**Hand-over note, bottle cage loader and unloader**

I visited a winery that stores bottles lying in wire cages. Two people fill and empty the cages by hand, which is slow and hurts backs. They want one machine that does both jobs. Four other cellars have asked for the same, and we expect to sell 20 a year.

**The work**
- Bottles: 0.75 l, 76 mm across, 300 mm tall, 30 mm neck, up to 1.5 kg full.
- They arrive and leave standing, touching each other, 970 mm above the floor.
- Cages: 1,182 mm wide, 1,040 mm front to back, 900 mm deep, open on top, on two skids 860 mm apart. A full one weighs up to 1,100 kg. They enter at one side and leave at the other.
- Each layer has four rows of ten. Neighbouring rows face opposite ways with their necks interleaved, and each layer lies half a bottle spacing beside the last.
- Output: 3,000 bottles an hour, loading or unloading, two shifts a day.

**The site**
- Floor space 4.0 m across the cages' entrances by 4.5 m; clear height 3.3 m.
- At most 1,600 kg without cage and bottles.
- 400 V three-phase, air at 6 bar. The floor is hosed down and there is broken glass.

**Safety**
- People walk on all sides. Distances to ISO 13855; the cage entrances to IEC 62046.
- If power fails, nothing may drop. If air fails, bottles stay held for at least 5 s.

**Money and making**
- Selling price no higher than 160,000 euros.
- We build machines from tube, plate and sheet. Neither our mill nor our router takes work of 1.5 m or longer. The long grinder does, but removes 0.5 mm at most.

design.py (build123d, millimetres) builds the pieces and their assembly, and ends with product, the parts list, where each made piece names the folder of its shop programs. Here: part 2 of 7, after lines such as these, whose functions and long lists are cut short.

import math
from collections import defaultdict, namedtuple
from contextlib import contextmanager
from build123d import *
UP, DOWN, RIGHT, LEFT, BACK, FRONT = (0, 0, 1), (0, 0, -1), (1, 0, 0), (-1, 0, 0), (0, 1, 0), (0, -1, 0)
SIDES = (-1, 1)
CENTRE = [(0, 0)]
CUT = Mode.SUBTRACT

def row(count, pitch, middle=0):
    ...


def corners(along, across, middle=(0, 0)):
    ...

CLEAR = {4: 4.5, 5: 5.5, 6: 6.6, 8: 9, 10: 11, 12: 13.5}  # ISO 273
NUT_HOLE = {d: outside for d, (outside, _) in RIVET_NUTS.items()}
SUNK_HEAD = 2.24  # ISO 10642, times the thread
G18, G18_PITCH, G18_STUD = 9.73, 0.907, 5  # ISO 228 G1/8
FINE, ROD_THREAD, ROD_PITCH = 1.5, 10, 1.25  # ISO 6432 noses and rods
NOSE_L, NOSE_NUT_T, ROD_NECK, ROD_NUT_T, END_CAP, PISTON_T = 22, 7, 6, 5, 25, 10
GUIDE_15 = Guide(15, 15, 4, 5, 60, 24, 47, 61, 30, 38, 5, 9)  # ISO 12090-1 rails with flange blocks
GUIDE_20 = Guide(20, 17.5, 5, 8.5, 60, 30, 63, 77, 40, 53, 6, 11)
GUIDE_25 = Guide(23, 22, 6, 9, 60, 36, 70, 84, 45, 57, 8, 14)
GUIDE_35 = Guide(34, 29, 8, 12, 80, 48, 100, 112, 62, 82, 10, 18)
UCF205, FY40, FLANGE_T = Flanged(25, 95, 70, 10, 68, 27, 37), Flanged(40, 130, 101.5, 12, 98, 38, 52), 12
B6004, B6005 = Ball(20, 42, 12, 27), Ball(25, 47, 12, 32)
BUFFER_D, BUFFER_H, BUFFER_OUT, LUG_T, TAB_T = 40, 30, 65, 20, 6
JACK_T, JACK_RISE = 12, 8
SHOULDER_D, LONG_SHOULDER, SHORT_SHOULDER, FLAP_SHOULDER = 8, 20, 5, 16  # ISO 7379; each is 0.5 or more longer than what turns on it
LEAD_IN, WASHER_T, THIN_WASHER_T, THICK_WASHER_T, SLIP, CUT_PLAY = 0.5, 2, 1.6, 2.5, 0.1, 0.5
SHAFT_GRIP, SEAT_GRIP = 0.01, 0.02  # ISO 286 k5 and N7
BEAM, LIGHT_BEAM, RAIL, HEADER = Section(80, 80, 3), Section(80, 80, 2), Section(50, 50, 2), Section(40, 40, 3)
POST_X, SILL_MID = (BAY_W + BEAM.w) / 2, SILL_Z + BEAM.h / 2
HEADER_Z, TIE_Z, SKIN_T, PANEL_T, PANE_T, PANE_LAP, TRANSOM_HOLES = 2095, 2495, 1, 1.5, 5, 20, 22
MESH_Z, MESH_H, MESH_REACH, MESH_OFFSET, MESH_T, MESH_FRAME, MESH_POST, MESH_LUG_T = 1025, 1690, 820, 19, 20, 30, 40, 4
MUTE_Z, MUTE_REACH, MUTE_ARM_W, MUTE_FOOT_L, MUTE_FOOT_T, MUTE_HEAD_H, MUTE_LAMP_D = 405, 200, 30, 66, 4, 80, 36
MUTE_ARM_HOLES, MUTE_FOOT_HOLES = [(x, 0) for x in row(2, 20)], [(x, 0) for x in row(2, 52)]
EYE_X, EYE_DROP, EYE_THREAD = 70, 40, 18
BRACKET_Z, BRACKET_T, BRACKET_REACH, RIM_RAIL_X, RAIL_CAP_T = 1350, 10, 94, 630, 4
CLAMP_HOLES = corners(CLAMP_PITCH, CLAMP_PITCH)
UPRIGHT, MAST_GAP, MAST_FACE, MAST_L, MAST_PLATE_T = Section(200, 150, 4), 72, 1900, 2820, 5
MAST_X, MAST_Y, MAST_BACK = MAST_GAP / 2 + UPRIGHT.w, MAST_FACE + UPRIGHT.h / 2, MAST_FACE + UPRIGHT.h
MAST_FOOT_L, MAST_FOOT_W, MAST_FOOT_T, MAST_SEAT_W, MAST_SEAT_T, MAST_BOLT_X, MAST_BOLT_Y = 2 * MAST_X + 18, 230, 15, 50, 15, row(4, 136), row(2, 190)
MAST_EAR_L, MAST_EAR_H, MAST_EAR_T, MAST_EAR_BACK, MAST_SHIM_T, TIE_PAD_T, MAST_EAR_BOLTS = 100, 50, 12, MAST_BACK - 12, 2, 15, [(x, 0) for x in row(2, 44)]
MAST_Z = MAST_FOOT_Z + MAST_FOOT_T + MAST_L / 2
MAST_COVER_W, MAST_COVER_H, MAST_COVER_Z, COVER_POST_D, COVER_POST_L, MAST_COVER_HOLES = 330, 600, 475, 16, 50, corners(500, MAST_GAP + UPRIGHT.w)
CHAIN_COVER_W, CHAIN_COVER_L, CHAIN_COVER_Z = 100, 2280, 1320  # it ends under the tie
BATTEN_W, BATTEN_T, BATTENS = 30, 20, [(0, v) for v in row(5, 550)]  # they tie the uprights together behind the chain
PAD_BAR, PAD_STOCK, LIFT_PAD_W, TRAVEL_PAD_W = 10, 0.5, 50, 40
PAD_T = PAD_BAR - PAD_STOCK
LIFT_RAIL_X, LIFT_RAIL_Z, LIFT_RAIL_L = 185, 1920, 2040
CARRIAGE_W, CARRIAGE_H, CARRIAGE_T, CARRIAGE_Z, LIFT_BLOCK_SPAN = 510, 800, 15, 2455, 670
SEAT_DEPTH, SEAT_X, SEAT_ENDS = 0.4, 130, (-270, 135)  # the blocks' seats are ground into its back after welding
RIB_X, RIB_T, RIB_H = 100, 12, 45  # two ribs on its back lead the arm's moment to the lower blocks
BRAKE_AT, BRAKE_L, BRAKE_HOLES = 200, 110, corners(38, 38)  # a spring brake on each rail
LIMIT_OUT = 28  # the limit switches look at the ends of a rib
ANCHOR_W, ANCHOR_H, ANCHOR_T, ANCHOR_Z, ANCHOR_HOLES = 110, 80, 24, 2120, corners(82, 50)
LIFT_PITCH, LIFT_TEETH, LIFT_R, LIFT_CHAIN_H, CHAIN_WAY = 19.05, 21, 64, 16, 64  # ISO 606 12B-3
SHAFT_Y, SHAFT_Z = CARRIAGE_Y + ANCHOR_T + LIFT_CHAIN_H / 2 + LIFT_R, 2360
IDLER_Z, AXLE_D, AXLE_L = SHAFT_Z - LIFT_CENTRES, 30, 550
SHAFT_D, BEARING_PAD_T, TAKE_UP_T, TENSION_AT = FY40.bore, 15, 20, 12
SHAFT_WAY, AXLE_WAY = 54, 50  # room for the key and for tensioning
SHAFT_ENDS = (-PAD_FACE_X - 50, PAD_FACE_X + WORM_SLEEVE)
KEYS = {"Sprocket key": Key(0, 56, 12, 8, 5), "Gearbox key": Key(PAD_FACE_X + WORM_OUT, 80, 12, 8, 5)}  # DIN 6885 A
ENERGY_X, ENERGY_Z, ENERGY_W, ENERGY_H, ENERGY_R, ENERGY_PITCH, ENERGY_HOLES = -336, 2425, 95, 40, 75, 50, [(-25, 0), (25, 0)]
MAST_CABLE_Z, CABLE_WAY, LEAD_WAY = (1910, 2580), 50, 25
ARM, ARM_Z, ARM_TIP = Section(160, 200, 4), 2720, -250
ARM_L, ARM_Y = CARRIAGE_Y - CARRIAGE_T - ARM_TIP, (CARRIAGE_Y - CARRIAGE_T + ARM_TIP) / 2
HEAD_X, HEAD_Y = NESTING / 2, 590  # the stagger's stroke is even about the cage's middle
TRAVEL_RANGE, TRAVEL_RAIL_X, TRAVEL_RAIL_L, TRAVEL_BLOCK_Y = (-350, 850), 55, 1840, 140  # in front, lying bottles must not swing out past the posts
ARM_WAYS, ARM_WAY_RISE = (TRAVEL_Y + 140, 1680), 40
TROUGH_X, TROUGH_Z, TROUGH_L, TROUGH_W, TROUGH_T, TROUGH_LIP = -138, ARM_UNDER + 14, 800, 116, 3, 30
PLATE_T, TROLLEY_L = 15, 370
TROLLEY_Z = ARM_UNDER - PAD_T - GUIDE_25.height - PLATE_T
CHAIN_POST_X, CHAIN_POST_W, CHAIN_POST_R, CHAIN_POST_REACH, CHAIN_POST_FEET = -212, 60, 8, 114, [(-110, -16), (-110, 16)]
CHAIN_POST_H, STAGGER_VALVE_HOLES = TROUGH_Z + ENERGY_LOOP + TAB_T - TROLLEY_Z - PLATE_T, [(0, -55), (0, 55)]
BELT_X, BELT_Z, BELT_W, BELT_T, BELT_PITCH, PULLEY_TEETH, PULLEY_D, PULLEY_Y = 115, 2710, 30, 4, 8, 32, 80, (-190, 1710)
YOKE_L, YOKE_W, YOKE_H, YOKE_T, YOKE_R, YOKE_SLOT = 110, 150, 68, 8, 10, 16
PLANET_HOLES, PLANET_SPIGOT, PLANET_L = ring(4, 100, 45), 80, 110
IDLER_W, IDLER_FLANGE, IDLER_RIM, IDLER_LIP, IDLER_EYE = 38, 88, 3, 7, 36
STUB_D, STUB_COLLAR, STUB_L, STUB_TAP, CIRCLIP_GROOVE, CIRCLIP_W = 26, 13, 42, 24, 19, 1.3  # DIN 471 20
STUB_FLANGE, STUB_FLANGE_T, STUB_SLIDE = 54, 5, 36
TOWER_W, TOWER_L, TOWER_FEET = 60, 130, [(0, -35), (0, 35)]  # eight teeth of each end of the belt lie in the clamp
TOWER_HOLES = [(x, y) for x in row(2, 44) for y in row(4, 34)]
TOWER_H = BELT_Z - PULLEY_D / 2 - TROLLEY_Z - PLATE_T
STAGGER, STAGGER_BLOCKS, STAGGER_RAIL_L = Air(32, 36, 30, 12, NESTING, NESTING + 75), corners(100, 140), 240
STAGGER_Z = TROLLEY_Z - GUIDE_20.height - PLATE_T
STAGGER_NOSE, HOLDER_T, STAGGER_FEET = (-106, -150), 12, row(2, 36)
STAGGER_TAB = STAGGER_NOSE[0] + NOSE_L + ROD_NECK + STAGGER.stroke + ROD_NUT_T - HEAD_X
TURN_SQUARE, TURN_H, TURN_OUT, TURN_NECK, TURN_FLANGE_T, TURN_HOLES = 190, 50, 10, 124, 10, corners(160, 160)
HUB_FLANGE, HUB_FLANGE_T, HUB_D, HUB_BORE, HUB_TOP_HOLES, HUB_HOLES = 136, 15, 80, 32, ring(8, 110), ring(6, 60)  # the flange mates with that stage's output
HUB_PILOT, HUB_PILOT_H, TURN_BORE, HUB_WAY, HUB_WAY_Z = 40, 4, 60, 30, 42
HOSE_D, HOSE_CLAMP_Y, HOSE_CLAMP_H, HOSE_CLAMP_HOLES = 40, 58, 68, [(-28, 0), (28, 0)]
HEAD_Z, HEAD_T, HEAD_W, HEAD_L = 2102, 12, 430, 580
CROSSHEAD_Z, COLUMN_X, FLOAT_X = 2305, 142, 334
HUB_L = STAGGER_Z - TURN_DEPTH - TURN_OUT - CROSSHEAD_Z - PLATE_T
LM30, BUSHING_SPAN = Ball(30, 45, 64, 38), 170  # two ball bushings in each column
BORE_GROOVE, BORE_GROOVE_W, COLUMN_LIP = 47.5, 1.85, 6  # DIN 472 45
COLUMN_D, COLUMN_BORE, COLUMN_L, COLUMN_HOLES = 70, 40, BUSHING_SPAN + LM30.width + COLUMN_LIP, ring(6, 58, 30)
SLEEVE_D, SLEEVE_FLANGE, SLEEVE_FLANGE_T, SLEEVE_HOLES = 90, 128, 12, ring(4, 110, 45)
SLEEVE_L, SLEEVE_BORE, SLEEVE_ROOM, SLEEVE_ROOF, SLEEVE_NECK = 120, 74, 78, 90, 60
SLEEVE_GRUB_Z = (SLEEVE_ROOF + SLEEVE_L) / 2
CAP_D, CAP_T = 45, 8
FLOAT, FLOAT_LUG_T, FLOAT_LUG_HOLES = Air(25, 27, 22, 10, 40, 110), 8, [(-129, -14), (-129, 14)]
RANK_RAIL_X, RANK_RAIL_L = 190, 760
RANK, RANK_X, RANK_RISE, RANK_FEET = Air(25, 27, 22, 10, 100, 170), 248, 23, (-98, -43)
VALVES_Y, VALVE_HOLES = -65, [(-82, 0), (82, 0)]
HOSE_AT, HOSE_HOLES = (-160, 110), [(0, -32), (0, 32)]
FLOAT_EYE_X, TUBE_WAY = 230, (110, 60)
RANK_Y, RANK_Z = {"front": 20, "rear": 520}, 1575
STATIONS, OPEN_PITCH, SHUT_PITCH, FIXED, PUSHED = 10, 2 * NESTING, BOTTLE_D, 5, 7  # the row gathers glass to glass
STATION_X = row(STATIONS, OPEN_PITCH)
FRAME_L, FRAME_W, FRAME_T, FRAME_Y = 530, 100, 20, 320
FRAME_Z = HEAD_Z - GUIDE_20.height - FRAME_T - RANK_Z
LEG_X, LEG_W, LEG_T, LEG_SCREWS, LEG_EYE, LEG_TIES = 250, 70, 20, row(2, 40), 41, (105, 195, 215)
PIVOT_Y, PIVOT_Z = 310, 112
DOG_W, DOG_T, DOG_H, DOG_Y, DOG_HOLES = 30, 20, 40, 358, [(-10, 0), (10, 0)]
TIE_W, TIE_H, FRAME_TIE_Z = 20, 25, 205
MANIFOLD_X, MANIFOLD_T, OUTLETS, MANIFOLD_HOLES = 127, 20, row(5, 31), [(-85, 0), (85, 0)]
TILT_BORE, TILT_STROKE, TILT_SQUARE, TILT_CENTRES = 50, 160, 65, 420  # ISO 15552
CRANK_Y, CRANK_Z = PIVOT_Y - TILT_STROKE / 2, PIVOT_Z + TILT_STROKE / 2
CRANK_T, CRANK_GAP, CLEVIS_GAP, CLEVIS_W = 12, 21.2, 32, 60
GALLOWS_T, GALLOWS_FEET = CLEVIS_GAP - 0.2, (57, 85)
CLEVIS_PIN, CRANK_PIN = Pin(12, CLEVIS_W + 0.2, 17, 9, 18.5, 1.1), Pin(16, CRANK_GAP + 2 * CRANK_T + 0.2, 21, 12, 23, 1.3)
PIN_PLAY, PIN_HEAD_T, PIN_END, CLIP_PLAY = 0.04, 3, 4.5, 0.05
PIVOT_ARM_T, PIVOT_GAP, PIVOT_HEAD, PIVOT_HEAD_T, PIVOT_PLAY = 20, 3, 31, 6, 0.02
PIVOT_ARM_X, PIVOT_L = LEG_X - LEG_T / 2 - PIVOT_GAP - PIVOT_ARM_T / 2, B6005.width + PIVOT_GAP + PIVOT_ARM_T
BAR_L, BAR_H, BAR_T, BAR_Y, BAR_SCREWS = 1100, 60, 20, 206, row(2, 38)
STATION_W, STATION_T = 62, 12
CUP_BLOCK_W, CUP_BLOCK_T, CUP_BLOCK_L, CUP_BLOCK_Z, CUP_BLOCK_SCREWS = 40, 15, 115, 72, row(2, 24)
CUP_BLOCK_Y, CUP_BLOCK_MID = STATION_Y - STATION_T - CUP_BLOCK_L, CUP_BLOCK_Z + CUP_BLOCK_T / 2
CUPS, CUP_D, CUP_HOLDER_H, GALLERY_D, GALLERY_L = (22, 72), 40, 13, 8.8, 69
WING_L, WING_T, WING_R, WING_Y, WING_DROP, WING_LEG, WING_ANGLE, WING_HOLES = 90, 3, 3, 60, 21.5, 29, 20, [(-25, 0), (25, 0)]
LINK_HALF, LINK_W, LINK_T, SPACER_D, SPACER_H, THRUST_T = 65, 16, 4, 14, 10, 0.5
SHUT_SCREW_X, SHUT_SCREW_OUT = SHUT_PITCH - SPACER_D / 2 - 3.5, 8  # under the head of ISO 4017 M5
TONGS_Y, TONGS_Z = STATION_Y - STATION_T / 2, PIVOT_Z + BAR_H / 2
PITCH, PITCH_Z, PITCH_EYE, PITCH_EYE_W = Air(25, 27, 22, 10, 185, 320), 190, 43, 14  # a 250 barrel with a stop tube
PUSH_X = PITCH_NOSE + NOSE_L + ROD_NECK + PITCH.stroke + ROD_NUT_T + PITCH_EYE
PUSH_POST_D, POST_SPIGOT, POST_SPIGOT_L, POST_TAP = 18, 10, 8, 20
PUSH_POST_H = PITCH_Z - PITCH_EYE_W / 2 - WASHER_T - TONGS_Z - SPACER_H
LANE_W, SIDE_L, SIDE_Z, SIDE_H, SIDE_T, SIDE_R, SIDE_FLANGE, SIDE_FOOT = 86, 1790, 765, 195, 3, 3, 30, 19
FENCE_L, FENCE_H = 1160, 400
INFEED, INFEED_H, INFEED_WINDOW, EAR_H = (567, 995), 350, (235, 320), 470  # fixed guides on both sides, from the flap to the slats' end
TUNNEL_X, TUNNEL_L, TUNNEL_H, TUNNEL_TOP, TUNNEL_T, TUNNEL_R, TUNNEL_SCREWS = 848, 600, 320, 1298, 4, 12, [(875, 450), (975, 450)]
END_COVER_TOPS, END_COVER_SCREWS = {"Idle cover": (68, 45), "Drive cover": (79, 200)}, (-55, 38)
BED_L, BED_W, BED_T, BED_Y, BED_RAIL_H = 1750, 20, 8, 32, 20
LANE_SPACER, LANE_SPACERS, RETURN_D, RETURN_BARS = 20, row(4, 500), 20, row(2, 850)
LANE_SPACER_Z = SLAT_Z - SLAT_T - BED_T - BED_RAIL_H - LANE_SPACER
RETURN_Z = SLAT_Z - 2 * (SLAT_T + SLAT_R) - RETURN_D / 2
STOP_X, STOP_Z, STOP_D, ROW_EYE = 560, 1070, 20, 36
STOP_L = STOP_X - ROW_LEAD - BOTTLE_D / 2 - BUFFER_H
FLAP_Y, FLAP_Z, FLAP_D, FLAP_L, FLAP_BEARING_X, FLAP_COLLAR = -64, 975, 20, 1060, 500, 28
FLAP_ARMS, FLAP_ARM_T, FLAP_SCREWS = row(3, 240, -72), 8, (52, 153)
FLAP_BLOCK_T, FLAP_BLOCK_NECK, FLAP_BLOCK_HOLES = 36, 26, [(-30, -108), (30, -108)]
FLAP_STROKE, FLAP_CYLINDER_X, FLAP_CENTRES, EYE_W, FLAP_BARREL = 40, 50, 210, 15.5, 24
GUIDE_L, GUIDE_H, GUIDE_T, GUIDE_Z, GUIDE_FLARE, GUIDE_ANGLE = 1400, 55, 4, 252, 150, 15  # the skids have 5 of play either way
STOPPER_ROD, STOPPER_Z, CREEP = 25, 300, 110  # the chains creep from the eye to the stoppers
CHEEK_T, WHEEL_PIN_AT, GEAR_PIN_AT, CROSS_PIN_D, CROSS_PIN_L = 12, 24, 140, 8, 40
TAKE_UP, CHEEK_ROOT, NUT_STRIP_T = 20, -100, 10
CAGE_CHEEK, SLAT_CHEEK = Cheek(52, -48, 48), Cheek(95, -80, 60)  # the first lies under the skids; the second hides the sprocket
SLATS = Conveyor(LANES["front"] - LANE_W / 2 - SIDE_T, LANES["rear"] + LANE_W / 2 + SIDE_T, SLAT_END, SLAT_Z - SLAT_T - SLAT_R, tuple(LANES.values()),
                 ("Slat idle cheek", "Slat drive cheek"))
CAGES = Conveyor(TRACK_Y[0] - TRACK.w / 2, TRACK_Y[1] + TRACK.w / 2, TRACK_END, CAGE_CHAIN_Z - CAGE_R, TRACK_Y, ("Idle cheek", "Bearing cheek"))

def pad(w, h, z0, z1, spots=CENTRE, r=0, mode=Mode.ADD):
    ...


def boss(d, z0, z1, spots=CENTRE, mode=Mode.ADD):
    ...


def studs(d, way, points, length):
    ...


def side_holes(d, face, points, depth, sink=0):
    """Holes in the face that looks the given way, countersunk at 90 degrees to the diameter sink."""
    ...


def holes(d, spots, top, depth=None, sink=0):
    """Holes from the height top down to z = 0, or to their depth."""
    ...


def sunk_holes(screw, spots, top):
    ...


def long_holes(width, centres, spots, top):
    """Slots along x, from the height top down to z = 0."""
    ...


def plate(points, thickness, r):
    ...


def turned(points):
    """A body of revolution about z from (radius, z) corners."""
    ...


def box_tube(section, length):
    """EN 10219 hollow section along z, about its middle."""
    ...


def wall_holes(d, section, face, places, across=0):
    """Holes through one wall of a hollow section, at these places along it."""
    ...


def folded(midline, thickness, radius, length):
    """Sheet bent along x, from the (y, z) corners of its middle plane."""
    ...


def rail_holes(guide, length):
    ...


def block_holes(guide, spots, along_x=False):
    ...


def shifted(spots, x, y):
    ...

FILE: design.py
def make_eye_lug():
    with BuildPart() as lug:
        with BuildSketch():
            with Locations((0, -EYE_DROP / 2)):
                SlotCenterToCenter(EYE_DROP, 30, rotation=90)
        extrude(amount=TAB_T)
        holes(CLEAR[6], CENTRE, TAB_T)
        holes(EYE_THREAD, [(0, -EYE_DROP)], TAB_T)
    return lug.part


def make_muting_arm():
    """Along x from the middle of a guard wing's post."""
    root, tip = -MESH_POST / 2, MUTE_REACH + MUTE_FOOT_L / 2
    with BuildPart() as arm:
        pad(tip - root, MUTE_ARM_W, 0, TAB_T, [((root + tip) / 2, 0)])
        holes(CLEAR[6], MUTE_ARM_HOLES, TAB_T)
        holes(4, shifted(MUTE_FOOT_HOLES, MUTE_REACH, 0), TAB_T)
    return arm.part


# ======== Mast and lift
def make_upright():
    with BuildPart() as upright:
        box_tube(UPRIGHT, MAST_L)
        for face in (LEFT, RIGHT):
            wall_holes(SHAFT_WAY, UPRIGHT, face, [SHAFT_Z - MAST_Z], SHAFT_Y - MAST_Y)
            wall_holes(AXLE_WAY, UPRIGHT, face, [IDLER_Z - MAST_Z], SHAFT_Y - MAST_Y)
        wall_holes(CABLE_WAY, UPRIGHT, BACK, [z - MAST_Z for z in MAST_CABLE_Z])
    return upright.part


def make_mast_plate():
    with BuildPart() as cap:
        pad(MAST_FOOT_L, UPRIGHT.h + 18, 0, MAST_PLATE_T, r=8)
    return cap.part


MAST_BOLTS = [(x, y) for x in MAST_BOLT_X for y in MAST_BOLT_Y]


def make_mast_foot():
    """The uprights drain through its windows."""
    with BuildPart() as foot:
        pad(MAST_FOOT_L, MAST_FOOT_W, 0, MAST_FOOT_T, r=8)
        pad(UPRIGHT.w - 40, UPRIGHT.h - 40, 0, MAST_FOOT_T, [(x, 0) for x in row(2, MAST_GAP + UPRIGHT.w)], r=15, mode=CUT)
        holes(CLEAR[12], MAST_BOLTS, MAST_FOOT_T)
    return foot.part


def make_mast_seat():
    with BuildPart() as seat:
        pad(MAST_FOOT_L, MAST_SEAT_W, 0, MAST_SEAT_T)
        holes(12, [(x, 0) for x in MAST_BOLT_X], MAST_SEAT_T)
    return seat.part


def make_mast_ear():
    with BuildPart() as ear:
        pad(MAST_EAR_L, MAST_EAR_H, 0, MAST_EAR_T, r=3)
        holes(CLEAR[12], MAST_EAR_BOLTS, MAST_EAR_T)  # wide for their M10 bolts, to take up what the welded frame strays
    return ear.part


def make_tie_pad():
    with BuildPart() as seat:
        pad(MAST_EAR_L - 20, RAIL.h - 10, 0, TIE_PAD_T)
        holes(10, MAST_EAR_BOLTS, TIE_PAD_T)
    return seat.part


def make_mast_batten():
    with BuildPart() as batten:
        pad(MAST_GAP, BATTEN_W, 0, BATTEN_T)
        holes(6, CENTRE, BATTEN_T)
    return batten.part


def make_chain_cover():
    """It closes the mast's gap behind the chain."""
    with BuildPart() as cover:
        pad(CHAIN_COVER_W, CHAIN_COVER_L, 0, PANEL_T, r=6)
        holes(CLEAR[8], BATTENS, PANEL_T)
    return cover.part


def make_cover_post():
    with BuildPart() as post:
        boss(COVER_POST_D, 0, COVER_POST_L)
        holes(6, CENTRE, COVER_POST_L, 18)
    return post.part


def make_mast_cover():
    """Its face lies on z = 0, with x upward; it keeps glass and water from the conveyor off the chain and its idler."""
    half, rim = (MAST_COVER_W - PANEL_T) / 2, COVER_POST_L
    with BuildPart() as cover:
        folded([(-half, rim), (-half, PANEL_T / 2), (half, PANEL_T / 2), (half, rim)], PANEL_T, PANEL_T, MAST_COVER_H)
        holes(CLEAR[8], MAST_COVER_HOLES, PANEL_T)
    return cover.part


def rail_pad(guide, width, length):
    with BuildPart() as strip:
        pad(length, width, 0, PAD_T)
        holes(guide.screw, [(x, 0) for x in rail_holes(guide, length)], PAD_T)
    return strip.part


def make_lift_pad():
    return rail_pad(GUIDE_35, LIFT_PAD_W, LIFT_RAIL_L)


def make_travel_pad():
    return rail_pad(GUIDE_25, TRAVEL_PAD_W, TRAVEL_RAIL_L)


def make_bearing_pad():
    with BuildPart() as seat:
        pad(130, 130, 0, BEARING_PAD_T, r=6)
        holes(SHAFT_WAY, CENTRE, BEARING_PAD_T)
        holes(FY40.screw, corners(FY40.holes, FY40.holes), BEARING_PAD_T)
    return seat.part


def make_buffer_lug():
    with BuildPart() as lug:
        pad(36, BUFFER_OUT + 25, 0, LUG_T, [(0, (BUFFER_OUT + 25) / 2)], r=2)
        holes(8, [(0, BUFFER_OUT)], LUG_T)
        holes(EYE_THREAD, [(0, LIMIT_OUT)], LUG_T)
    return lug.part


def make_take_up():
    """The idler's axle slides in the slot; a screw from above tensions the chain."""
    with BuildPart() as frame:
        pad(60, 90, 0, TAKE_UP_T, r=4)
        with BuildSketch():
            SlotCenterToCenter(AXLE_WAY - AXLE_D, AXLE_D + CUT_PLAY, rotation=90)
        extrude(amount=TAKE_UP_T, mode=CUT)
        side_holes(8, BACK, [(0, 45, TENSION_AT)], 30)
    return frame.part


def make_idler_axle():
    with BuildPart() as axle:
        boss(AXLE_D, -AXLE_L / 2, AXLE_L / 2)
    return axle.part


def make_lift_shaft():
    with BuildPart() as shaft:
        studs(FY40.bore, RIGHT, [(SHAFT_ENDS[0], 0, 0)], SHAFT_ENDS[1] - SHAFT_ENDS[0])
        for key in KEYS.values():
            with BuildSketch(Plane.XY.offset(SHAFT_D / 2 - key.sunk)):
                with Locations((key.x, 0)):
                    SlotOverall(key.length, key.w)
            extrude(amount=key.h, mode=CUT)
    return shaft.part


LIFT_BLOCKS = corners(2 * LIFT_RAIL_X, LIFT_BLOCK_SPAN)
LIFT_BOLTS = block_holes(GUIDE_35, LIFT_BLOCKS) + [hole for s in SIDES for hole in shifted(BRAKE_HOLES, s * LIFT_RAIL_X, BRAKE_AT)]
SEATS = [(sorted((s * SEAT_X, s * CARRIAGE_W / 2)), sorted((end, up * CARRIAGE_H / 2))) for s in SIDES for up, end in zip(SIDES, SEAT_ENDS)]


def make_carriage_plate():
    with BuildPart() as carriage:
        pad(CARRIAGE_W, CARRIAGE_H, 0, CARRIAGE_T, r=6)
        for (x0, x1), (y0, y1) in SEATS:
            pad(x1 - x0, y1 - y0, 0, SEAT_DEPTH, [((x0 + x1) / 2, (y0 + y1) / 2)], mode=CUT)
        holes(CLEAR[GUIDE_35.thread], LIFT_BOLTS, CARRIAGE_T)
        holes(CLEAR[8], shifted(ANCHOR_HOLES, 0, ANCHOR_Z - CARRIAGE_Z), CARRIAGE_T)
    return carriage.part


def make_carriage_rib():
    with BuildPart() as rib:
        pad(RIB_T, CARRIAGE_H, 0, RIB_H)
    return rib.part


def make_chain_anchor():
    with BuildPart() as anchor:
        pad(ANCHOR_W, ANCHOR_H, 0, ANCHOR_T + LIFT_CHAIN_H)
        pad(CHAIN_WAY, ANCHOR_H, ANCHOR_T, ANCHOR_T + LIFT_CHAIN_H, mode=CUT)
        holes(CLEAR[8], ANCHOR_HOLES, ANCHOR_T + LIFT_CHAIN_H)
    return anchor.part


def chain_bracket(root):
    with BuildPart() as bracket:
        plate([(-52, -20), (root - ENERGY_X, -20), (root - ENERGY_X, 42), (-52, 42)], TAB_T, 2)
        holes(CLEAR[6], ENERGY_HOLES, TAB_T)
    return bracket.part


def make_chain_bracket():
    return chain_bracket(-CARRIAGE_W / 2)


def make_mast_bracket():
    return chain_bracket(-MAST_X)


# ======== Arm, trolley, stagger and turn
def make_arm():
    with BuildPart() as arm:
        box_tube(ARM, ARM_L)
        wall_holes(CABLE_WAY, ARM, RIGHT, [y - ARM_Y for y in ARM_WAYS], ARM_WAY_RISE)
    return arm.part


def make_arm_cap():
    with BuildPart() as cap:
        pad(ARM.w - ARM.wall, ARM.h - ARM.wall, 0, TAB_T, r=1.5 * ARM.wall)
    return cap.part


def make_arm_rib():
    with BuildPart() as rib:
        plate([(0, 0), (-145, 0), (-145, -20), (-20, -320), (0, -320)], BRACKET_T, 2)
    return rib.part


TROUGH_HOLES = [(TROUGH_L / 2 - 30, x) for x, _ in ENERGY_HOLES]


def make_chain_trough():
    """Along x; the travel's energy chain lies down in it."""
    edge = (TROUGH_W - TROUGH_T) / 2
    with BuildPart() as trough:
        folded([(-TROUGH_W / 2, TROUGH_T / 2), (edge, TROUGH_T / 2), (edge, TROUGH_LIP)], TROUGH_T, TROUGH_T, TROUGH_L)
        holes(CLEAR[6], TROUGH_HOLES, TROUGH_T)
    return trough.part


POST_FLANGE_HOLES = ([(y, x - CHAIN_POST_X) for x, y in CHAIN_POST_FEET], [(0, TROUGH_X + x - CHAIN_POST_X) for x, _ in ENERGY_HOLES])


def make_chain_post():
    """It reaches from the trolley round the trough to the chain's moving end; its web lies on z = 0."""
    low, high = TAB_T / 2, CHAIN_POST_H - TAB_T / 2
    with BuildPart() as post:
        folded([(low, CHAIN_POST_REACH), (low, low), (high, low), (high, CHAIN_POST_REACH)], TAB_T, CHAIN_POST_R, CHAIN_POST_W)
        for y, spots in zip((TAB_T, CHAIN_POST_H), POST_FLANGE_HOLES):
            side_holes(CLEAR[6], BACK, [(x, y, z) for x, z in spots], TAB_T)
        holes(6, shifted(STAGGER_VALVE_HOLES, 0, CHAIN_POST_H / 2), TAB_T)
    return post.part


def yoke():
    half = (YOKE_W - YOKE_T) / 2
    folded([(-half, YOKE_H), (-half, YOKE_T / 2), (half, YOKE_T / 2), (half, YOKE_H)], YOKE_T, YOKE_R, YOKE_L)


def make_drive_yoke():
    with BuildPart() as bracket:
        yoke()
        holes(PLANET_SPIGOT + CUT_PLAY, CENTRE, YOKE_T)
        holes(6, PLANET_HOLES, YOKE_T)
    return bracket.part


def make_idler_yoke():
    """A jack screw pushes the stub along the slot to tension the belt."""
    with BuildPart() as bracket:
        yoke()
        with BuildSketch():
            SlotCenterToCenter(YOKE_SLOT, CLEAR[12])
        extrude(amount=YOKE_T, mode=CUT)
    return bracket.part


def make_idler_stub():
    seat, groove = (B6004.bore + SHAFT_GRIP) / 2, STUB_COLLAR + 2 * B6004.width
    with BuildPart() as stub:
        turned([(0, 0), (STUB_FLANGE / 2, 0), (STUB_FLANGE / 2, STUB_FLANGE_T), (STUB_D / 2, STUB_FLANGE_T),
                (STUB_D / 2, STUB_COLLAR), (seat, STUB_COLLAR), (seat, groove), (CIRCLIP_GROOVE / 2, groove),
                (CIRCLIP_GROOVE / 2, groove + CIRCLIP_W), (seat, groove + CIRCLIP_W), (seat, STUB_L - 1), (seat - 1, STUB_L), (0, STUB_L)])
        side_holes(12, DOWN, [(0, 0, 0)], STUB_TAP)
    return stub.part


def make_stub_slide():
    with BuildPart() as slide:
        pad(STUB_SLIDE, STUB_SLIDE, 0, JACK_T, r=3)
        holes(CLEAR[12], CENTRE, JACK_T)
    return slide.part


def make_jack_lug():
    """It is welded on by its ends; the jack screw runs along z."""
    with BuildPart() as lug:
        pad(44, 20, 0, JACK_T, [(0, 10 - JACK_RISE)])
        holes(8, CENTRE, JACK_T)
    return lug.part


def make_idler_pulley():
    with BuildPart() as pulley:
        boss(PULLEY_D, 0, IDLER_W)
        for z in (0, IDLER_W - IDLER_RIM):
            boss(IDLER_FLANGE, z, z + IDLER_RIM)
        holes(IDLER_EYE, CENTRE, IDLER_W)
        holes(B6004.outside - SEAT_GRIP, CENTRE, IDLER_W, IDLER_W - IDLER_LIP, B6004.outside + 2 * LEAD_IN)
    return pulley.part


TRAVEL_BLOCKS = corners(2 * TRAVEL_RAIL_X, 2 * TRAVEL_BLOCK_Y)
STAGGER_RAIL_Y = STAGGER_BLOCKS[1][1]
STAGGER_HOLDER_HOLES = [(STAGGER_NOSE[0] + HOLDER_T / 2, STAGGER_NOSE[1] + y) for y in STAGGER_FEET]


def make_trolley_plate():
    with BuildPart() as trolley:
        pad(270, TROLLEY_L, 0, PLATE_T, [(15, 0)], r=10)
        holes(CLEAR[8], block_holes(GUIDE_25, TRAVEL_BLOCKS) + shifted(TOWER_FEET, BELT_X, 0), PLATE_T)
        holes(GUIDE_20.screw, [(x, s * STAGGER_RAIL_Y) for x in rail_holes(GUIDE_20, STAGGER_RAIL_L) for s in SIDES], PLATE_T)
        holes(CLEAR[6], STAGGER_HOLDER_HOLES, PLATE_T)
        holes(6, CHAIN_POST_FEET, PLATE_T)
    return trolley.part


def make_belt_tower():
    with BuildPart() as tower:
        pad(TOWER_W, TOWER_L, 0, TOWER_H)
        pad(BELT_W + 2, TOWER_L, TOWER_H - BELT_T, TOWER_H, mode=CUT)
        holes(6, TOWER_HOLES, TOWER_H, 18)
        side_holes(8, DOWN, [(x, y, 0) for x, y in TOWER_FEET], 22)
    return tower.part


def make_stagger_holder():
    rise = TROLLEY_Z - STAGGER_Z - PLATE_T / 2
    with BuildPart() as holder:
        plate([(-28, -28), (28, -28), (28, rise), (-28, rise)], HOLDER_T, 3)
        holes(STAGGER.nose + CUT_PLAY, CENTRE, HOLDER_T)
        side_holes(6, BACK, [(x, rise, HOLDER_T / 2) for x in STAGGER_FEET], 16)
    return holder.part


def make_stagger_plate():
    tab = STAGGER_NOSE[1] - 18
    with BuildPart() as slide:
        plate([(-95, 112), (-95, -112), (STAGGER_TAB, -112), (STAGGER_TAB, tab), (10, tab), (40, -112), (95, -112), (95, 112)], PLATE_T, 8)
        side_holes(CLEAR[6], DOWN, [(x, y, 0) for x, y in block_holes(GUIDE_20, STAGGER_BLOCKS, True)], PLATE_T, SUNK_HEAD * 6)
        holes(8, TURN_HOLES, PLATE_T)
        holes(TURN_BORE, CENTRE, PLATE_T)
        side_holes(ROD_THREAD, LEFT, [(STAGGER_TAB, STAGGER_NOSE[1], PLATE_T / 2)], 24)
    return slide.part


def make_turn_hub():
    pilot = (HUB_PILOT - CUT_PLAY) / 2
    with BuildPart() as hub:
        turned([(0, -HUB_PILOT_H), (pilot - 1, -HUB_PILOT_H), (pilot, 1 - HUB_PILOT_H), (pilot, 0), (HUB_D / 2, 0), (HUB_D / 2, HUB_L - HUB_FLANGE_T),
                (HUB_FLANGE / 2, HUB_L - HUB_FLANGE_T), (HUB_FLANGE / 2, HUB_L), (0, HUB_L)])
        holes(HUB_BORE, CENTRE, HUB_L, HUB_L + HUB_PILOT_H)
        holes(CLEAR[8], HUB_TOP_HOLES, HUB_L, HUB_FLANGE_T)
        side_holes(HUB_WAY, BACK, [(0, HUB_D / 2, HUB_WAY_Z)], HUB_D / 2)
        side_holes(8, DOWN, [(x, y, 0) for x, y in HUB_HOLES], 22)
    return hub.part


# ======== Floating head
def make_crosshead():
    tip, waist = FLOAT_X + 26, COLUMN_X + 70
    with BuildPart() as crosshead:
        plate([(-tip, -26), (-waist, -70), (waist, -70), (tip, -26), (tip, 26), (waist, 70), (-waist, 70), (-tip, 26)], PLATE_T, 12)
        holes(HUB_PILOT, CENTRE, PLATE_T)
        holes(CLEAR[8], HUB_HOLES, PLATE_T)
        holes(EYE_THREAD, [(FLOAT_EYE_X, 0)], PLATE_T)
        holes(6, shifted(HOSE_CLAMP_HOLES, 0, HOSE_CLAMP_Y), PLATE_T)
        for s in SIDES:
            holes(SLEEVE_BORE, [(s * COLUMN_X, 0)], PLATE_T)
            holes(8, shifted(SLEEVE_HOLES, s * COLUMN_X, 0), PLATE_T)
            holes(FLOAT.nose + CUT_PLAY, [(s * FLOAT_X, 0)], PLATE_T)
    return crosshead.part


def make_column_sleeve():
    """It stands on the crosshead and holds the float shaft by its top; the column rises into it without touching."""
    with BuildPart() as sleeve:
        boss(SLEEVE_NECK, 0, SLEEVE_L)
        chamfer(sleeve.edges().sort_by(Axis.Z)[-1], 1)
        boss(SLEEVE_D, 0, SLEEVE_ROOF)
        boss(SLEEVE_FLANGE, 0, SLEEVE_FLANGE_T)
        holes(SLEEVE_BORE, CENTRE, SLEEVE_ROOM)
        side_holes(LM30.bore, DOWN, [(0, 0, SLEEVE_ROOM)], SLEEVE_L, LM30.bore + 2 * LEAD_IN)
        holes(CLEAR[8], SLEEVE_HOLES, SLEEVE_FLANGE_T)
        side_holes(8, FRONT, [(0, -SLEEVE_NECK / 2, SLEEVE_GRUB_Z)], SLEEVE_NECK / 2)
    return sleeve.part

def make_column():
    seat, mouth = COLUMN_L - COLUMN_LIP, LM30.outside + 2 * LEAD_IN
    with BuildPart() as column:
        boss(COLUMN_D, 0, COLUMN_L)
        chamfer(column.edges().filter_by(GeomType.CIRCLE), 1)
        holes(COLUMN_BORE, CENTRE, COLUMN_L)
        holes(LM30.outside, CENTRE, COLUMN_L, LM30.width + COLUMN_LIP, mouth)
        side_holes(LM30.outside, DOWN, [(0, 0, 0)], LM30.width, mouth)
        boss(BORE_GROOVE, seat, seat + BORE_GROOVE_W, mode=CUT)
        side_holes(6, DOWN, [(x, y, 0) for x, y in COLUMN_HOLES], 18)
    return column.part


def make_column_cap():
    with BuildPart() as cap:
        boss(CAP_D, 0, CAP_T)
        sunk_holes(10, CENTRE, CAP_T)
    return cap.part


def rank_nose(rank):
    """Side, and y from the head's axis, of the shoulder of the cylinder that slides this rank."""
    side = -1 if rank == "front" else 1
    return side, RANK_Y[rank] + DOG_Y - HEAD_Y - side * (DOG_T / 2 + ROD_NUT_T + RANK.stroke + ROD_NECK + NOSE_L)


def make_head_plate():
    """The tilt cylinders slide in the notch and in the window."""
    half = [(50, -130), (50, -HEAD_L / 2), (RANK_RAIL_X - 25, -HEAD_L / 2), (RANK_RAIL_X - 25, -RANK_RAIL_L / 2), (HEAD_W / 2, -RANK_RAIL_L / 2),
            (HEAD_W / 2, RANK_RAIL_L / 2), (RANK_RAIL_X - 25, RANK_RAIL_L / 2), (RANK_RAIL_X - 25, HEAD_L / 2)]
    with BuildPart() as head:
        plate(half + [(-x, y) for x, y in reversed(half)], HEAD_T, 10)
        pad(130, 265, 0, HEAD_T, [(10, 137.5)], r=10, mode=CUT)
        for s in SIDES:
            holes(GUIDE_20.screw, [(s * RANK_RAIL_X, y) for y in rail_holes(GUIDE_20, RANK_RAIL_L)], HEAD_T)
            holes(CLEAR[6], shifted(COLUMN_HOLES, s * COLUMN_X, 0), HEAD_T)
            holes(LM30.bore + 2, [(s * COLUMN_X, 0)], HEAD_T)
            holes(CABLE_WAY, [(s * TUBE_WAY[0], TUBE_WAY[1])], HEAD_T)
            holes(6, [(s * (FLOAT_X + x), y) for x, y in FLOAT_LUG_HOLES], HEAD_T)
        for side, y in map(rank_nose, RANK_Y):
            holes(6, [(side * (RANK_X + x), y + side * HOLDER_T / 2) for x in RANK_FEET], HEAD_T)
        holes(6, shifted(VALVE_HOLES, 0, VALVES_Y) + shifted(HOSE_HOLES, *HOSE_AT), HEAD_T)
    return head.part


def make_float_lug():
    with BuildPart() as lug:
        plate([(-142, -26), (18, -18), (18, 18), (-142, 26)], FLOAT_LUG_T, 4)
        holes(CLEAR[ROD_THREAD], CENTRE, FLOAT_LUG_T)
        holes(CLEAR[6], FLOAT_LUG_HOLES, FLOAT_LUG_T)
    return lug.part


RANK_HOLDER_SEAT, RANK_HOLDER_H = GUIDE_20.height + HEAD_T - RANK_RISE, 20


def make_rank_holder():
    top = RANK_HOLDER_SEAT + RANK_HOLDER_H
    with BuildPart() as holder:
        plate([(22, -20), (22, top), (-110, top), (-110, RANK_HOLDER_SEAT), (-22, RANK_HOLDER_SEAT), (-22, -20)], HOLDER_T, 4)
        holes(RANK.nose + CUT_PLAY, CENTRE, HOLDER_T)
        side_holes(CLEAR[6], BACK, [(x, top, HOLDER_T / 2) for x in RANK_FEET], RANK_HOLDER_H)
    return holder.part


# ======== Rank frame and bar
FRAME_BLOCKS = [(s * RANK_RAIL_X, 0) for s in SIDES]
FRAME_LEG_HOLES = [(s * LEG_X, PIVOT_Y - FRAME_Y + y) for s in SIDES for y in LEG_SCREWS]
FRAME_DOG_HOLES = [spot for s in SIDES for spot in shifted(DOG_HOLES, s * RANK_X, DOG_Y - FRAME_Y)]
FRAME_GALLOWS_HOLES = [(0, CRANK_Y - FRAME_Y + y) for y in GALLOWS_FEET]
LEG_TOP, GALLOWS_H = FRAME_Z - PIVOT_Z, CRANK_Z + TILT_CENTRES - FRAME_Z - FRAME_T
FRAME_TIE_L = 2 * LEG_X - LEG_T


def make_frame_beam():
    with BuildPart() as beam:
        pad(FRAME_L, FRAME_W, 0, FRAME_T)
        holes(CLEAR[6], block_holes(GUIDE_20, FRAME_BLOCKS), FRAME_T)
        holes(CLEAR[5], FRAME_DOG_HOLES, FRAME_T)
        holes(CLEAR[8], FRAME_GALLOWS_HOLES, FRAME_T)
        sunk_holes(8, FRAME_LEG_HOLES, FRAME_T)
    return beam.part


def make_frame_leg():
    """Along x from the pivot; the bearing's seat opens toward the bar."""
    with BuildPart() as leg:
        pad(LEG_TOP + LEG_W / 2, LEG_W, 0, LEG_T, [((LEG_TOP - LEG_W / 2) / 2, 0)])
        holes(LEG_EYE, CENTRE, LEG_T)
        holes(B6005.outside - SEAT_GRIP, CENTRE, LEG_T, B6005.width, B6005.outside + 2 * LEAD_IN)
        side_holes(CLEAR[8], DOWN, [(FRAME_TIE_Z - PIVOT_Z, 0, 0)], LEG_T, SUNK_HEAD * 8)
        side_holes(8, RIGHT, [(LEG_TOP, y, LEG_T / 2) for y in LEG_SCREWS], 22)
        for face in (FRONT, BACK):
            side_holes(6, face, [(x, face[1] * LEG_W / 2, LEG_T / 2) for x in LEG_TIES], 10)  # for plug-in tube ties
    return leg.part


def make_frame_tie():
    with BuildPart() as tie:
        Box(FRAME_TIE_L, TIE_W, TIE_H)
        for face in (LEFT, RIGHT):
            side_holes(8, face, [(face[0] * FRAME_TIE_L / 2, 0, 0)], 20)
        side_holes(5, FRONT, [(s * MANIFOLD_X + x, -TIE_W / 2, 0) for s in SIDES for x, _ in MANIFOLD_HOLES], TIE_W)
    return tie.part


def make_rank_dog():
    with BuildPart() as dog:
        pad(DOG_W, DOG_T, 0, DOG_H)
        side_holes(5, DOWN, [(x, y, 0) for x, y in DOG_HOLES], 15)
        side_holes(ROD_THREAD, FRONT, [(0, -DOG_T / 2, RANK_RISE)], DOG_T)
    return dog.part


def make_tilt_gallows():
    """The tilt cylinder hangs on the pin at its origin."""
    with BuildPart() as gallows:
        plate([(-14, -13), (44, -13), (44, -GALLOWS_H), (98, -GALLOWS_H), (98, -20), (60, 22), (-14, 22)], GALLOWS_T, 8)
        holes(CLEVIS_PIN.d, CENTRE, GALLOWS_T, sink=CLEVIS_PIN.d + 2 * LEAD_IN)
        side_holes(8, FRONT, [(x, -GALLOWS_H, GALLOWS_T / 2) for x in GALLOWS_FEET], 22)
    return gallows.part


def headed_pin(pin):
    r, slot, end = (pin.d - PIN_PLAY) / 2, pin.grip + pin.clip_t + CLIP_PLAY, pin.grip + PIN_END
    with BuildPart() as bolt:
        turned([(0, -PIN_HEAD_T), (pin.head / 2, -PIN_HEAD_T), (pin.head / 2, 0), (r, 0), (r, pin.grip), (pin.groove / 2, pin.grip),
                (pin.groove / 2, slot), (r, slot), (r, end - 1), (r - 1, end), (0, end)])
    return bolt.part


def make_clevis_pin():
    return headed_pin(CLEVIS_PIN)


def make_crank_pin():
    return headed_pin(CRANK_PIN)


def make_tilt_pivot():
    seat, shank = (B6005.bore + SHAFT_GRIP) / 2, (B6005.bore - PIVOT_PLAY) / 2
    with BuildPart() as pivot:
        turned([(0, -PIVOT_HEAD_T), (PIVOT_HEAD / 2, -PIVOT_HEAD_T), (PIVOT_HEAD / 2, 0), (seat, 0), (seat, B6005.width), (shank, B6005.width + 1),
                (shank, PIVOT_L - 1), (shank - 1, PIVOT_L), (0, PIVOT_L)])
    return pivot.part


def washer(outside, inside, height):
    with BuildPart() as collar:
        boss(outside, 0, height)
        holes(inside, CENTRE, height)
    return collar.part


def make_pivot_ring():
    return washer(PIVOT_HEAD, B6005.bore + SLIP, PIVOT_GAP)


BAR_HOLES = [(s * x, y) for s in SIDES for x in (PIVOT_ARM_X, (CRANK_GAP + CRANK_T) / 2) for y in BAR_SCREWS]
BAR_BACK = BAR_Y + BAR_T


def make_gripper_bar():
    with BuildPart() as bar:
        pad(BAR_L, BAR_H, 0, BAR_T)
        holes(GUIDE_15.screw, [(x, 0) for x in rail_holes(GUIDE_15, BAR_L)], BAR_T, 14)
        sunk_holes(6, BAR_HOLES, BAR_T)
        side_holes(6, BACK, [(STATION_X[FIXED] + x, BAR_H / 2, BAR_T / 2) for x, _ in FIXING_HOLES], 18)
    return bar.part


def make_pivot_arm():
    root = BAR_BACK - PIVOT_Y
    with BuildPart() as arm:
        plate([(root, -BAR_H / 2), (-25, -24), (24, -24), (24, 24), (-25, 24), (root, BAR_H / 2)], PIVOT_ARM_T, 3)
        holes(B6005.bore, CENTRE, PIVOT_ARM_T, sink=B6005.bore + 2 * LEAD_IN)
        side_holes(6, LEFT, [(root, y, PIVOT_ARM_T / 2) for y in BAR_SCREWS], 20)
        side_holes(8, RIGHT, [(24, 0, PIVOT_ARM_T / 2)], 16)
    return arm.part


def crank(head):
    """From the middle of the bar's back, round the tongs, to the rod end's pin."""
    plate([(0, -BAR_H / 2), (30, -BAR_H / 2), (48, 20), (48, 70), (22, 100), *head, (16, 58), (16, BAR_H / 2), (0, BAR_H / 2)], CRANK_T, 4)
    holes(CRANK_PIN.d, [(CRANK_Y - BAR_BACK, CRANK_Z - PIVOT_Z)], CRANK_T, sink=CRANK_PIN.d + 2 * LEAD_IN)
    side_holes(6, LEFT, [(0, y, CRANK_T / 2) for y in BAR_SCREWS], 20)


def make_right_crank():
    with BuildPart() as cheek:
        crank([(-16, 100), (-16, 58)])
    return cheek.part


def make_left_crank():
    """Its longer head holds the pitch cylinder by the nose."""
    with BuildPart() as cheek:
        crank([(-72, 100), (-72, 58)])
        holes(PITCH.nose + CUT_PLAY, [(TONGS_Y - BAR_BACK, PITCH_Z - PIVOT_Z)], CRANK_T)
    return cheek.part


# ======== Station and tongs
STATION_FOOT_HOLES = [(x, CUP_BLOCK_MID - PIVOT_Z) for x in CUP_BLOCK_SCREWS]
FIXING_HOLES = [(x, BAR_Y + BAR_T / 2 - TONGS_Y) for x in row(2, 22)]
LUG_SCREW_X = 24


def make_station_plate():
    low = CUP_BLOCK_Z - PIVOT_Z
    with BuildPart() as station:
        plate([(-STATION_W / 2, low), (STATION_W / 2, low), (STATION_W / 2, BAR_H / 2), (-STATION_W / 2, BAR_H / 2)], STATION_T, 2)
        sunk_holes(GUIDE_15.thread, block_holes(GUIDE_15, CENTRE, True), STATION_T)
        holes(CLEAR[5], STATION_FOOT_HOLES, STATION_T)
        side_holes(6, BACK, [(x, BAR_H / 2, STATION_T / 2) for x in (0, LUG_SCREW_X)], 16)
    return station.part


def make_cup_block():
    """A gallery from the switch's port in front joins both cups to the ejector, which stands over the second."""
    mid = CUP_BLOCK_T / 2
    with BuildPart() as block:
        pad(CUP_BLOCK_W, CUP_BLOCK_L, 0, CUP_BLOCK_T, [(0, CUP_BLOCK_L / 2)])
        side_holes(GALLERY_D, FRONT, [(0, 0, mid)], GALLERY_L)
        side_holes(G18, FRONT, [(0, 0, mid)], 8)
        side_holes(G18, DOWN, [(0, CUPS[0], 0)], 9)
        holes(G18, [(0, CUPS[1])], CUP_BLOCK_T)
        side_holes(5, BACK, [(x, CUP_BLOCK_L, mid) for x in CUP_BLOCK_SCREWS], 18)
        for face in (LEFT, RIGHT):
            side_holes(4, face, [(face[0] * CUP_BLOCK_W / 2, WING_Y + y, mid) for y, _ in WING_HOLES], 11)
    return block.part


def make_wing():
    lean = math.radians(WING_ANGLE)
    tip = (-WING_DROP - WING_LEG * math.cos(lean), WING_T / 2 + WING_LEG * math.sin(lean))
    with BuildPart() as wing:
        folded([(CUP_BLOCK_T / 2, WING_T / 2), (-WING_DROP, WING_T / 2), tip], WING_T, WING_R, WING_L)
        holes(CLEAR[4], WING_HOLES, WING_T)
    return wing.part


def tong_link(ends, end_hole):
    with BuildPart() as link:
        with BuildSketch():
            with Locations((sum(ends) / 2, 0)):
                SlotCenterToCenter(LINK_HALF * len(ends), LINK_W)
        extrude(amount=LINK_T)
        holes(SHOULDER_D, CENTRE, LINK_T)
        holes(end_hole, [(x, 0) for x in ends], LINK_T)
    return link.part


def make_lower_link():
    return tong_link((-LINK_HALF, LINK_HALF), 6)


def make_upper_link():
    return tong_link((-LINK_HALF, LINK_HALF), SHOULDER_D)


def make_lower_end_link():
    return tong_link((LINK_HALF,), 6)


def make_upper_end_link():
    return tong_link((LINK_HALF,), SHOULDER_D)


def make_tong_spacer():
    return washer(SPACER_D, SHOULDER_D + SLIP, SPACER_H)


def make_push_post():
    with BuildPart() as post:
        boss(PUSH_POST_D, 0, PUSH_POST_H)
        boss(POST_SPIGOT - CUT_PLAY, -POST_SPIGOT_L, 0)
        holes(10, CENTRE, PUSH_POST_H, POST_TAP)
    return post.part


def make_fixing_lug():
    """Ties one station to the bar, so that the tongs shut toward it."""
    with BuildPart() as lug:
        plate([(-12, -12), (12, -12), (23, 28), (23, 51), (-23, 51), (-23, 28)], SPACER_H, 4)
        holes(SHOULDER_D + SLIP, CENTRE, SPACER_H)
        sunk_holes(6, FIXING_HOLES, SPACER_H)
    return lug.part


def make_push_lug():
    """The screw in its tip meets the next station's spacer, and sets the shut pitch to the bottles, from 74 to 80."""
    tip = SHUT_SCREW_X - SHUT_SCREW_OUT
    with BuildPart() as lug:
        plate([(-60, -12), (tip, -12), (tip, 12), (-60, 12)], SPACER_H, 3)
        holes(SHOULDER_D + SLIP, CENTRE, SPACER_H)
        holes(POST_SPIGOT, [(PUSH_X - STATION_X[PUSHED], 0)], SPACER_H)
        sunk_holes(6, [(LUG_SCREW_X, 0)], SPACER_H)
        side_holes(5, RIGHT, [(tip, 0, SPACER_H / 2)], 18)
    return lug.part


# ======== Conveyors
SIDE_SPACER_HOLES = [(x, LANE_SPACER_Z - LANE_SPACER / 2 - SIDE_Z) for x in LANE_SPACERS] + [(x, RETURN_Z - SIDE_Z) for x in RETURN_BARS]
SIDE_FLAP_HOLES = [spot for s in SIDES for spot in shifted(FLAP_BLOCK_HOLES, s * FLAP_BEARING_X, FLAP_Z - SIDE_Z)]


def conveyor_side():
    folded([(SIDE_H, SIDE_T / 2), (SIDE_T / 2, SIDE_T / 2), (SIDE_T / 2, SIDE_FLANGE)], SIDE_T, SIDE_R, SIDE_L)
    holes(CLEAR[8], SIDE_SPACER_HOLES, SIDE_T)
    side_holes(CLEAR[6], BACK, [(s * POST_X, SIDE_T, SIDE_FOOT) for s in SIDES], SIDE_T)


def infeed_guide(end):
    """The guide rail toward this end of a side sheet, with the ear that carries the tunnel."""
    near, far = INFEED
    with BuildSketch() as guide:
        for x0, x1, y0, y1, mode in ((near, far, SIDE_H + 2, INFEED_H, Mode.ADD), (near, SIDE_L / 2, SIDE_H, INFEED_H, Mode.ADD),
                                     (TUNNEL_X, far, INFEED_H, EAR_H, Mode.ADD), (near + 25, TUNNEL_X, *INFEED_WINDOW, CUT)):
            with Locations((end * (x0 + x1) / 2, (y0 + y1) / 2)):
                Rectangle(x1 - x0, y1 - y0, mode=mode)
    return guide.sketch


def make_conveyor_front():
    with BuildPart() as side:
        conveyor_side()
        extrude(infeed_guide(-1), SIDE_T)
        holes(NUT_HOLE[6], SIDE_FLAP_HOLES + [(-x, v) for x, v in TUNNEL_SCREWS], SIDE_T)
    return side.part


def make_conveyor_back():
    """It rises as the fence that the cups press the bottles against."""
    with BuildPart() as side:
        conveyor_side()
        pad(FENCE_L, FENCE_H - SIDE_H, 0, SIDE_T, [(0, (FENCE_H + SIDE_H) / 2)])
        extrude(infeed_guide(1), SIDE_T)
        holes(NUT_HOLE[6], TUNNEL_SCREWS, SIDE_T)
    return side.part


def make_lane_spacer():
    with BuildPart() as spacer:
        Box(LANE_SPACER, LANE_W, 2 * LANE_SPACER)
        for face in (FRONT, BACK):
            side_holes(8, face, [(0, face[1] * LANE_W / 2, -LANE_SPACER / 2)], 20)
        holes(5, [(0, s * BED_Y) for s in SIDES], LANE_SPACER, 17)
    return spacer.part


def make_return_bar():
    """The slats slide back over it."""
    with BuildPart() as bar:
        boss(RETURN_D, 0, LANE_W)
        holes(8, CENTRE, LANE_W, 24)
        holes(8, CENTRE, 24)
    return bar.part


BED_HOLES = [(x, 0) for x in LANE_SPACERS]


def make_wear_strip():
    with BuildPart() as strip:
        pad(BED_L, BED_W, 0, BED_T)
        sunk_holes(5, BED_HOLES, BED_T)
    return strip.part


def make_bed_rail():
    with BuildPart() as rail:
        pad(BED_L, BED_W, 0, BED_RAIL_H)
        holes(CLEAR[5], BED_HOLES, BED_RAIL_H)
    return rail.part


def bearing_cheek(size, slotted):
    """The shaft goes in through the slot with its wheels pinned on; an idle end's bearing slides to tension the chains."""
    with BuildPart() as cheek:
        plate([(CHEEK_ROOT, size.low), (size.tip, size.low), (size.tip, size.high), (CHEEK_ROOT, size.high)], CHEEK_T, 6)
        pad(2 * (size.tip + 15), 30, 0, CHEEK_T, [(size.tip, 0)], r=14, mode=CUT)
        if slotted:
            long_holes(CLEAR[UCF205.screw], TAKE_UP, corners(UCF205.holes, UCF205.holes, (TAKE_UP / 2, 0)), CHEEK_T)
        else:
            holes(UCF205.screw, corners(UCF205.holes, UCF205.holes), CHEEK_T)
        if size == SLAT_CHEEK:
            side_holes(5, RIGHT, [(size.tip, v, CHEEK_T / 2) for v in END_COVER_SCREWS], 15)
            holes(5, SLOT_COVER_SCREWS, CHEEK_T)
    return cheek.part


def make_bearing_cheek():
    return bearing_cheek(CAGE_CHEEK, False)


def make_idle_cheek():
    return bearing_cheek(CAGE_CHEEK._replace(tip=CAGE_CHEEK.tip + TAKE_UP), True)


def make_slat_drive_cheek():
    return bearing_cheek(SLAT_CHEEK, False)


def make_slat_idle_cheek():
    return bearing_cheek(SLAT_CHEEK, True)


def make_nut_strip():
    """It takes two bolts of an idle end's bearing, behind the cheek where no spanner reaches."""
    with BuildPart() as strip:
        pad(UCF205.holes + 24, 22, 0, NUT_STRIP_T, r=4)
        holes(UCF205.screw, [(x, 0) for x in row(2, UCF205.holes)], NUT_STRIP_T)
    return strip.part


SLOT_COVER_H, SLOT_COVER_T, SLOT_COVER_SCREWS = 84, 3, [(80, v) for v in row(2, 46)]


def make_slot_cover():
    """From the shaft's axis; it keeps fingers out of the slot beside the bearing, and slides after an idle end's bearing."""
    near, far = UCF205.square / 2 + 1, SLAT_CHEEK.tip
    with BuildPart() as cover:
        pad(far - near, SLOT_COVER_H, 0, SLOT_COVER_T, [((near + far) / 2, 0)], r=4)
        long_holes(CLEAR[5], TAKE_UP, shifted(SLOT_COVER_SCREWS, -TAKE_UP / 2, 0), SLOT_COVER_T)
    return cover.part


END_COVER_W = SLATS.back - SLATS.front + 2 * CHEEK_T
END_COVER_HOLES = [(u, v) for u in row(2, END_COVER_W - CHEEK_T) for v in END_COVER_SCREWS]
END_COVER_FOOT = (SLAT_CHEEK.low - 1 - PANEL_T / 2, 100)


def end_cover(top):
    """It wraps the slats where they go round the sprockets; top is the height and reach of its upper flange."""
    with BuildPart() as cover:
        folded([END_COVER_FOOT, (END_COVER_FOOT[0], PANEL_T / 2), (top[0], PANEL_T / 2), top], PANEL_T, PANEL_T, END_COVER_W)
        holes(CLEAR[5], END_COVER_HOLES, PANEL_T)
    return cover.part


def make_drive_cover():
    return end_cover(END_COVER_TOPS["Drive cover"])


def make_idle_cover():
    return end_cover(END_COVER_TOPS["Idle cover"])


TUNNEL_HALF, TUNNEL_HOLE = (SLATS.back - SLATS.front + TUNNEL_T) / 2, 7
TUNNEL_HOLES = [(x - TUNNEL_X - TUNNEL_L / 2, TUNNEL_TOP - SIDE_Z - v) for x, v in TUNNEL_SCREWS]


def make_bottle_tunnel():
    """Its roof lies on z = 0; it keeps an arm 850 from the head."""
    with BuildPart() as tunnel:
        folded([(-TUNNEL_HALF, TUNNEL_H), (-TUNNEL_HALF, TUNNEL_T / 2), (TUNNEL_HALF, TUNNEL_T / 2), (TUNNEL_HALF, TUNNEL_H)], TUNNEL_T, TUNNEL_R, TUNNEL_L)
        for face in (FRONT, BACK):
            side_holes(TUNNEL_HOLE, face, [(x, face[1] * (TUNNEL_HALF + TUNNEL_T / 2), z) for x, z in TUNNEL_HOLES], TUNNEL_T)
    return tunnel.part


def make_skid_guide():
    lean = math.radians(GUIDE_ANGLE)
    tip, out = GUIDE_L / 2 + GUIDE_FLARE * math.cos(lean), GUIDE_T / 2 + GUIDE_FLARE * math.sin(lean)
    with BuildPart() as guide:
        folded([(-tip, out), (-GUIDE_L / 2, GUIDE_T / 2), (GUIDE_L / 2, GUIDE_T / 2), (tip, out)], GUIDE_T, GUIDE_T, GUIDE_H)
    return guide.part


def make_stopper_lug():
    with BuildPart() as lug:
        plate([(-CREEP - 22, -50), (34, -50), (34, 32), (-CREEP - 22, 32)], BRACKET_T, 4)
        holes(STOPPER_ROD + 2, CENTRE, BRACKET_T)
        holes(6, CLAMP_HOLES, BRACKET_T)
        holes(EYE_THREAD, [(-CREEP, 0)], BRACKET_T)
    return lug.part


def shaft_ends(conveyor, driven):
    """Along z from the conveyor's front face."""
    stub = CHEEK_T + UCF205.height + 12
    return -stub, conveyor.back - conveyor.front + (CHEEK_T + GEAR_PIN_AT + 12 if driven else stub)


def cross_pins(conveyor, driven):
    wheels = [y - s * WHEEL_PIN_AT - conveyor.front for s, y in zip(SIDES, conveyor.strands)]
    return wheels + [conveyor.back - conveyor.front + CHEEK_T + GEAR_PIN_AT] * driven


def conveyor_shaft(conveyor, driven):
    with BuildPart() as shaft:
        boss(UCF205.bore, *shaft_ends(conveyor, driven))
        side_holes(CROSS_PIN_D, BACK, [(0, UCF205.bore / 2, z) for z in cross_pins(conveyor, driven)], UCF205.bore)
    return shaft.part


def make_slat_drive_shaft():
    return conveyor_shaft(SLATS, True)


def make_slat_idle_shaft():
    return conveyor_shaft(SLATS, False)


def make_cage_drive_shaft():
    return conveyor_shaft(CAGES, True)


def make_cage_idle_shaft():
    return conveyor_shaft(CAGES, False)


def make_stop_lug():
    with BuildPart() as lug:
        plate([(-18, -20), (LANE_W / 2, -30), (LANE_W / 2, ROW_EYE + 18), (-18, ROW_EYE + 18)], TAB_T, 2)
        holes(EYE_THREAD, [(0, ROW_EYE)], TAB_T)
        holes(CLEAR[8], CENTRE, TAB_T)
    return lug.part


def make_stop_rod():
    with BuildPart() as stop:
        boss(STOP_D, 0, STOP_L)
        holes(8, CENTRE, STOP_L, 20)
        side_holes(8, DOWN, [(0, 0, 0)], 20)
    return stop.part


def make_flap_shaft():
    with BuildPart() as shaft:
        boss(FLAP_D, -FLAP_L / 2, FLAP_L / 2)
    return shaft.part


def make_flap_arm():
    with BuildPart() as arm:
        pad(40, 188, 0, FLAP_ARM_T, [(0, 88)], r=5)
        holes(4, [(0, y) for y in FLAP_SCREWS], FLAP_ARM_T)
    return arm.part


FLAP_STRIP_HOLES = [(x, y) for x in FLAP_ARMS for y in FLAP_SCREWS]


def make_flap_strip():
    with BuildPart() as strip:
        pad(980, 130, 0, PANE_T, [(FLAP_ARMS[1], sum(FLAP_SCREWS) / 2)], r=8)
        side_holes(CLEAR[4], DOWN, [(x, y, 0) for x, y in FLAP_STRIP_HOLES], PANE_T, SUNK_HEAD * 4)
    return strip.part


def make_flap_crank():
    pin = (-FLAP_STROKE / 2, FLAP_STROKE / 2)
    with BuildPart() as lever:
        with BuildSketch():
            SlotCenterPoint((pin[0] / 2, pin[1] / 2), pin, 31)
        extrude(amount=TAB_T)
        holes(FLAP_D + 2 * SLIP, CENTRE, TAB_T)
        holes(6, [pin], TAB_T)
    return lever.part


def make_flap_collar():
    return washer(FLAP_COLLAR, FLAP_D + SLIP, TAB_T)


def make_flap_lug():
    reach = -FLAP_Y + FLAP_STROKE / 2 - LANE_W / 2 - SIDE_T
    with BuildPart() as lug:
        plate([(-11, -11), (reach, -11), (reach, 11), (-11, 11)], TAB_T, 2)
        holes(6, CENTRE, TAB_T)
    return lug.part
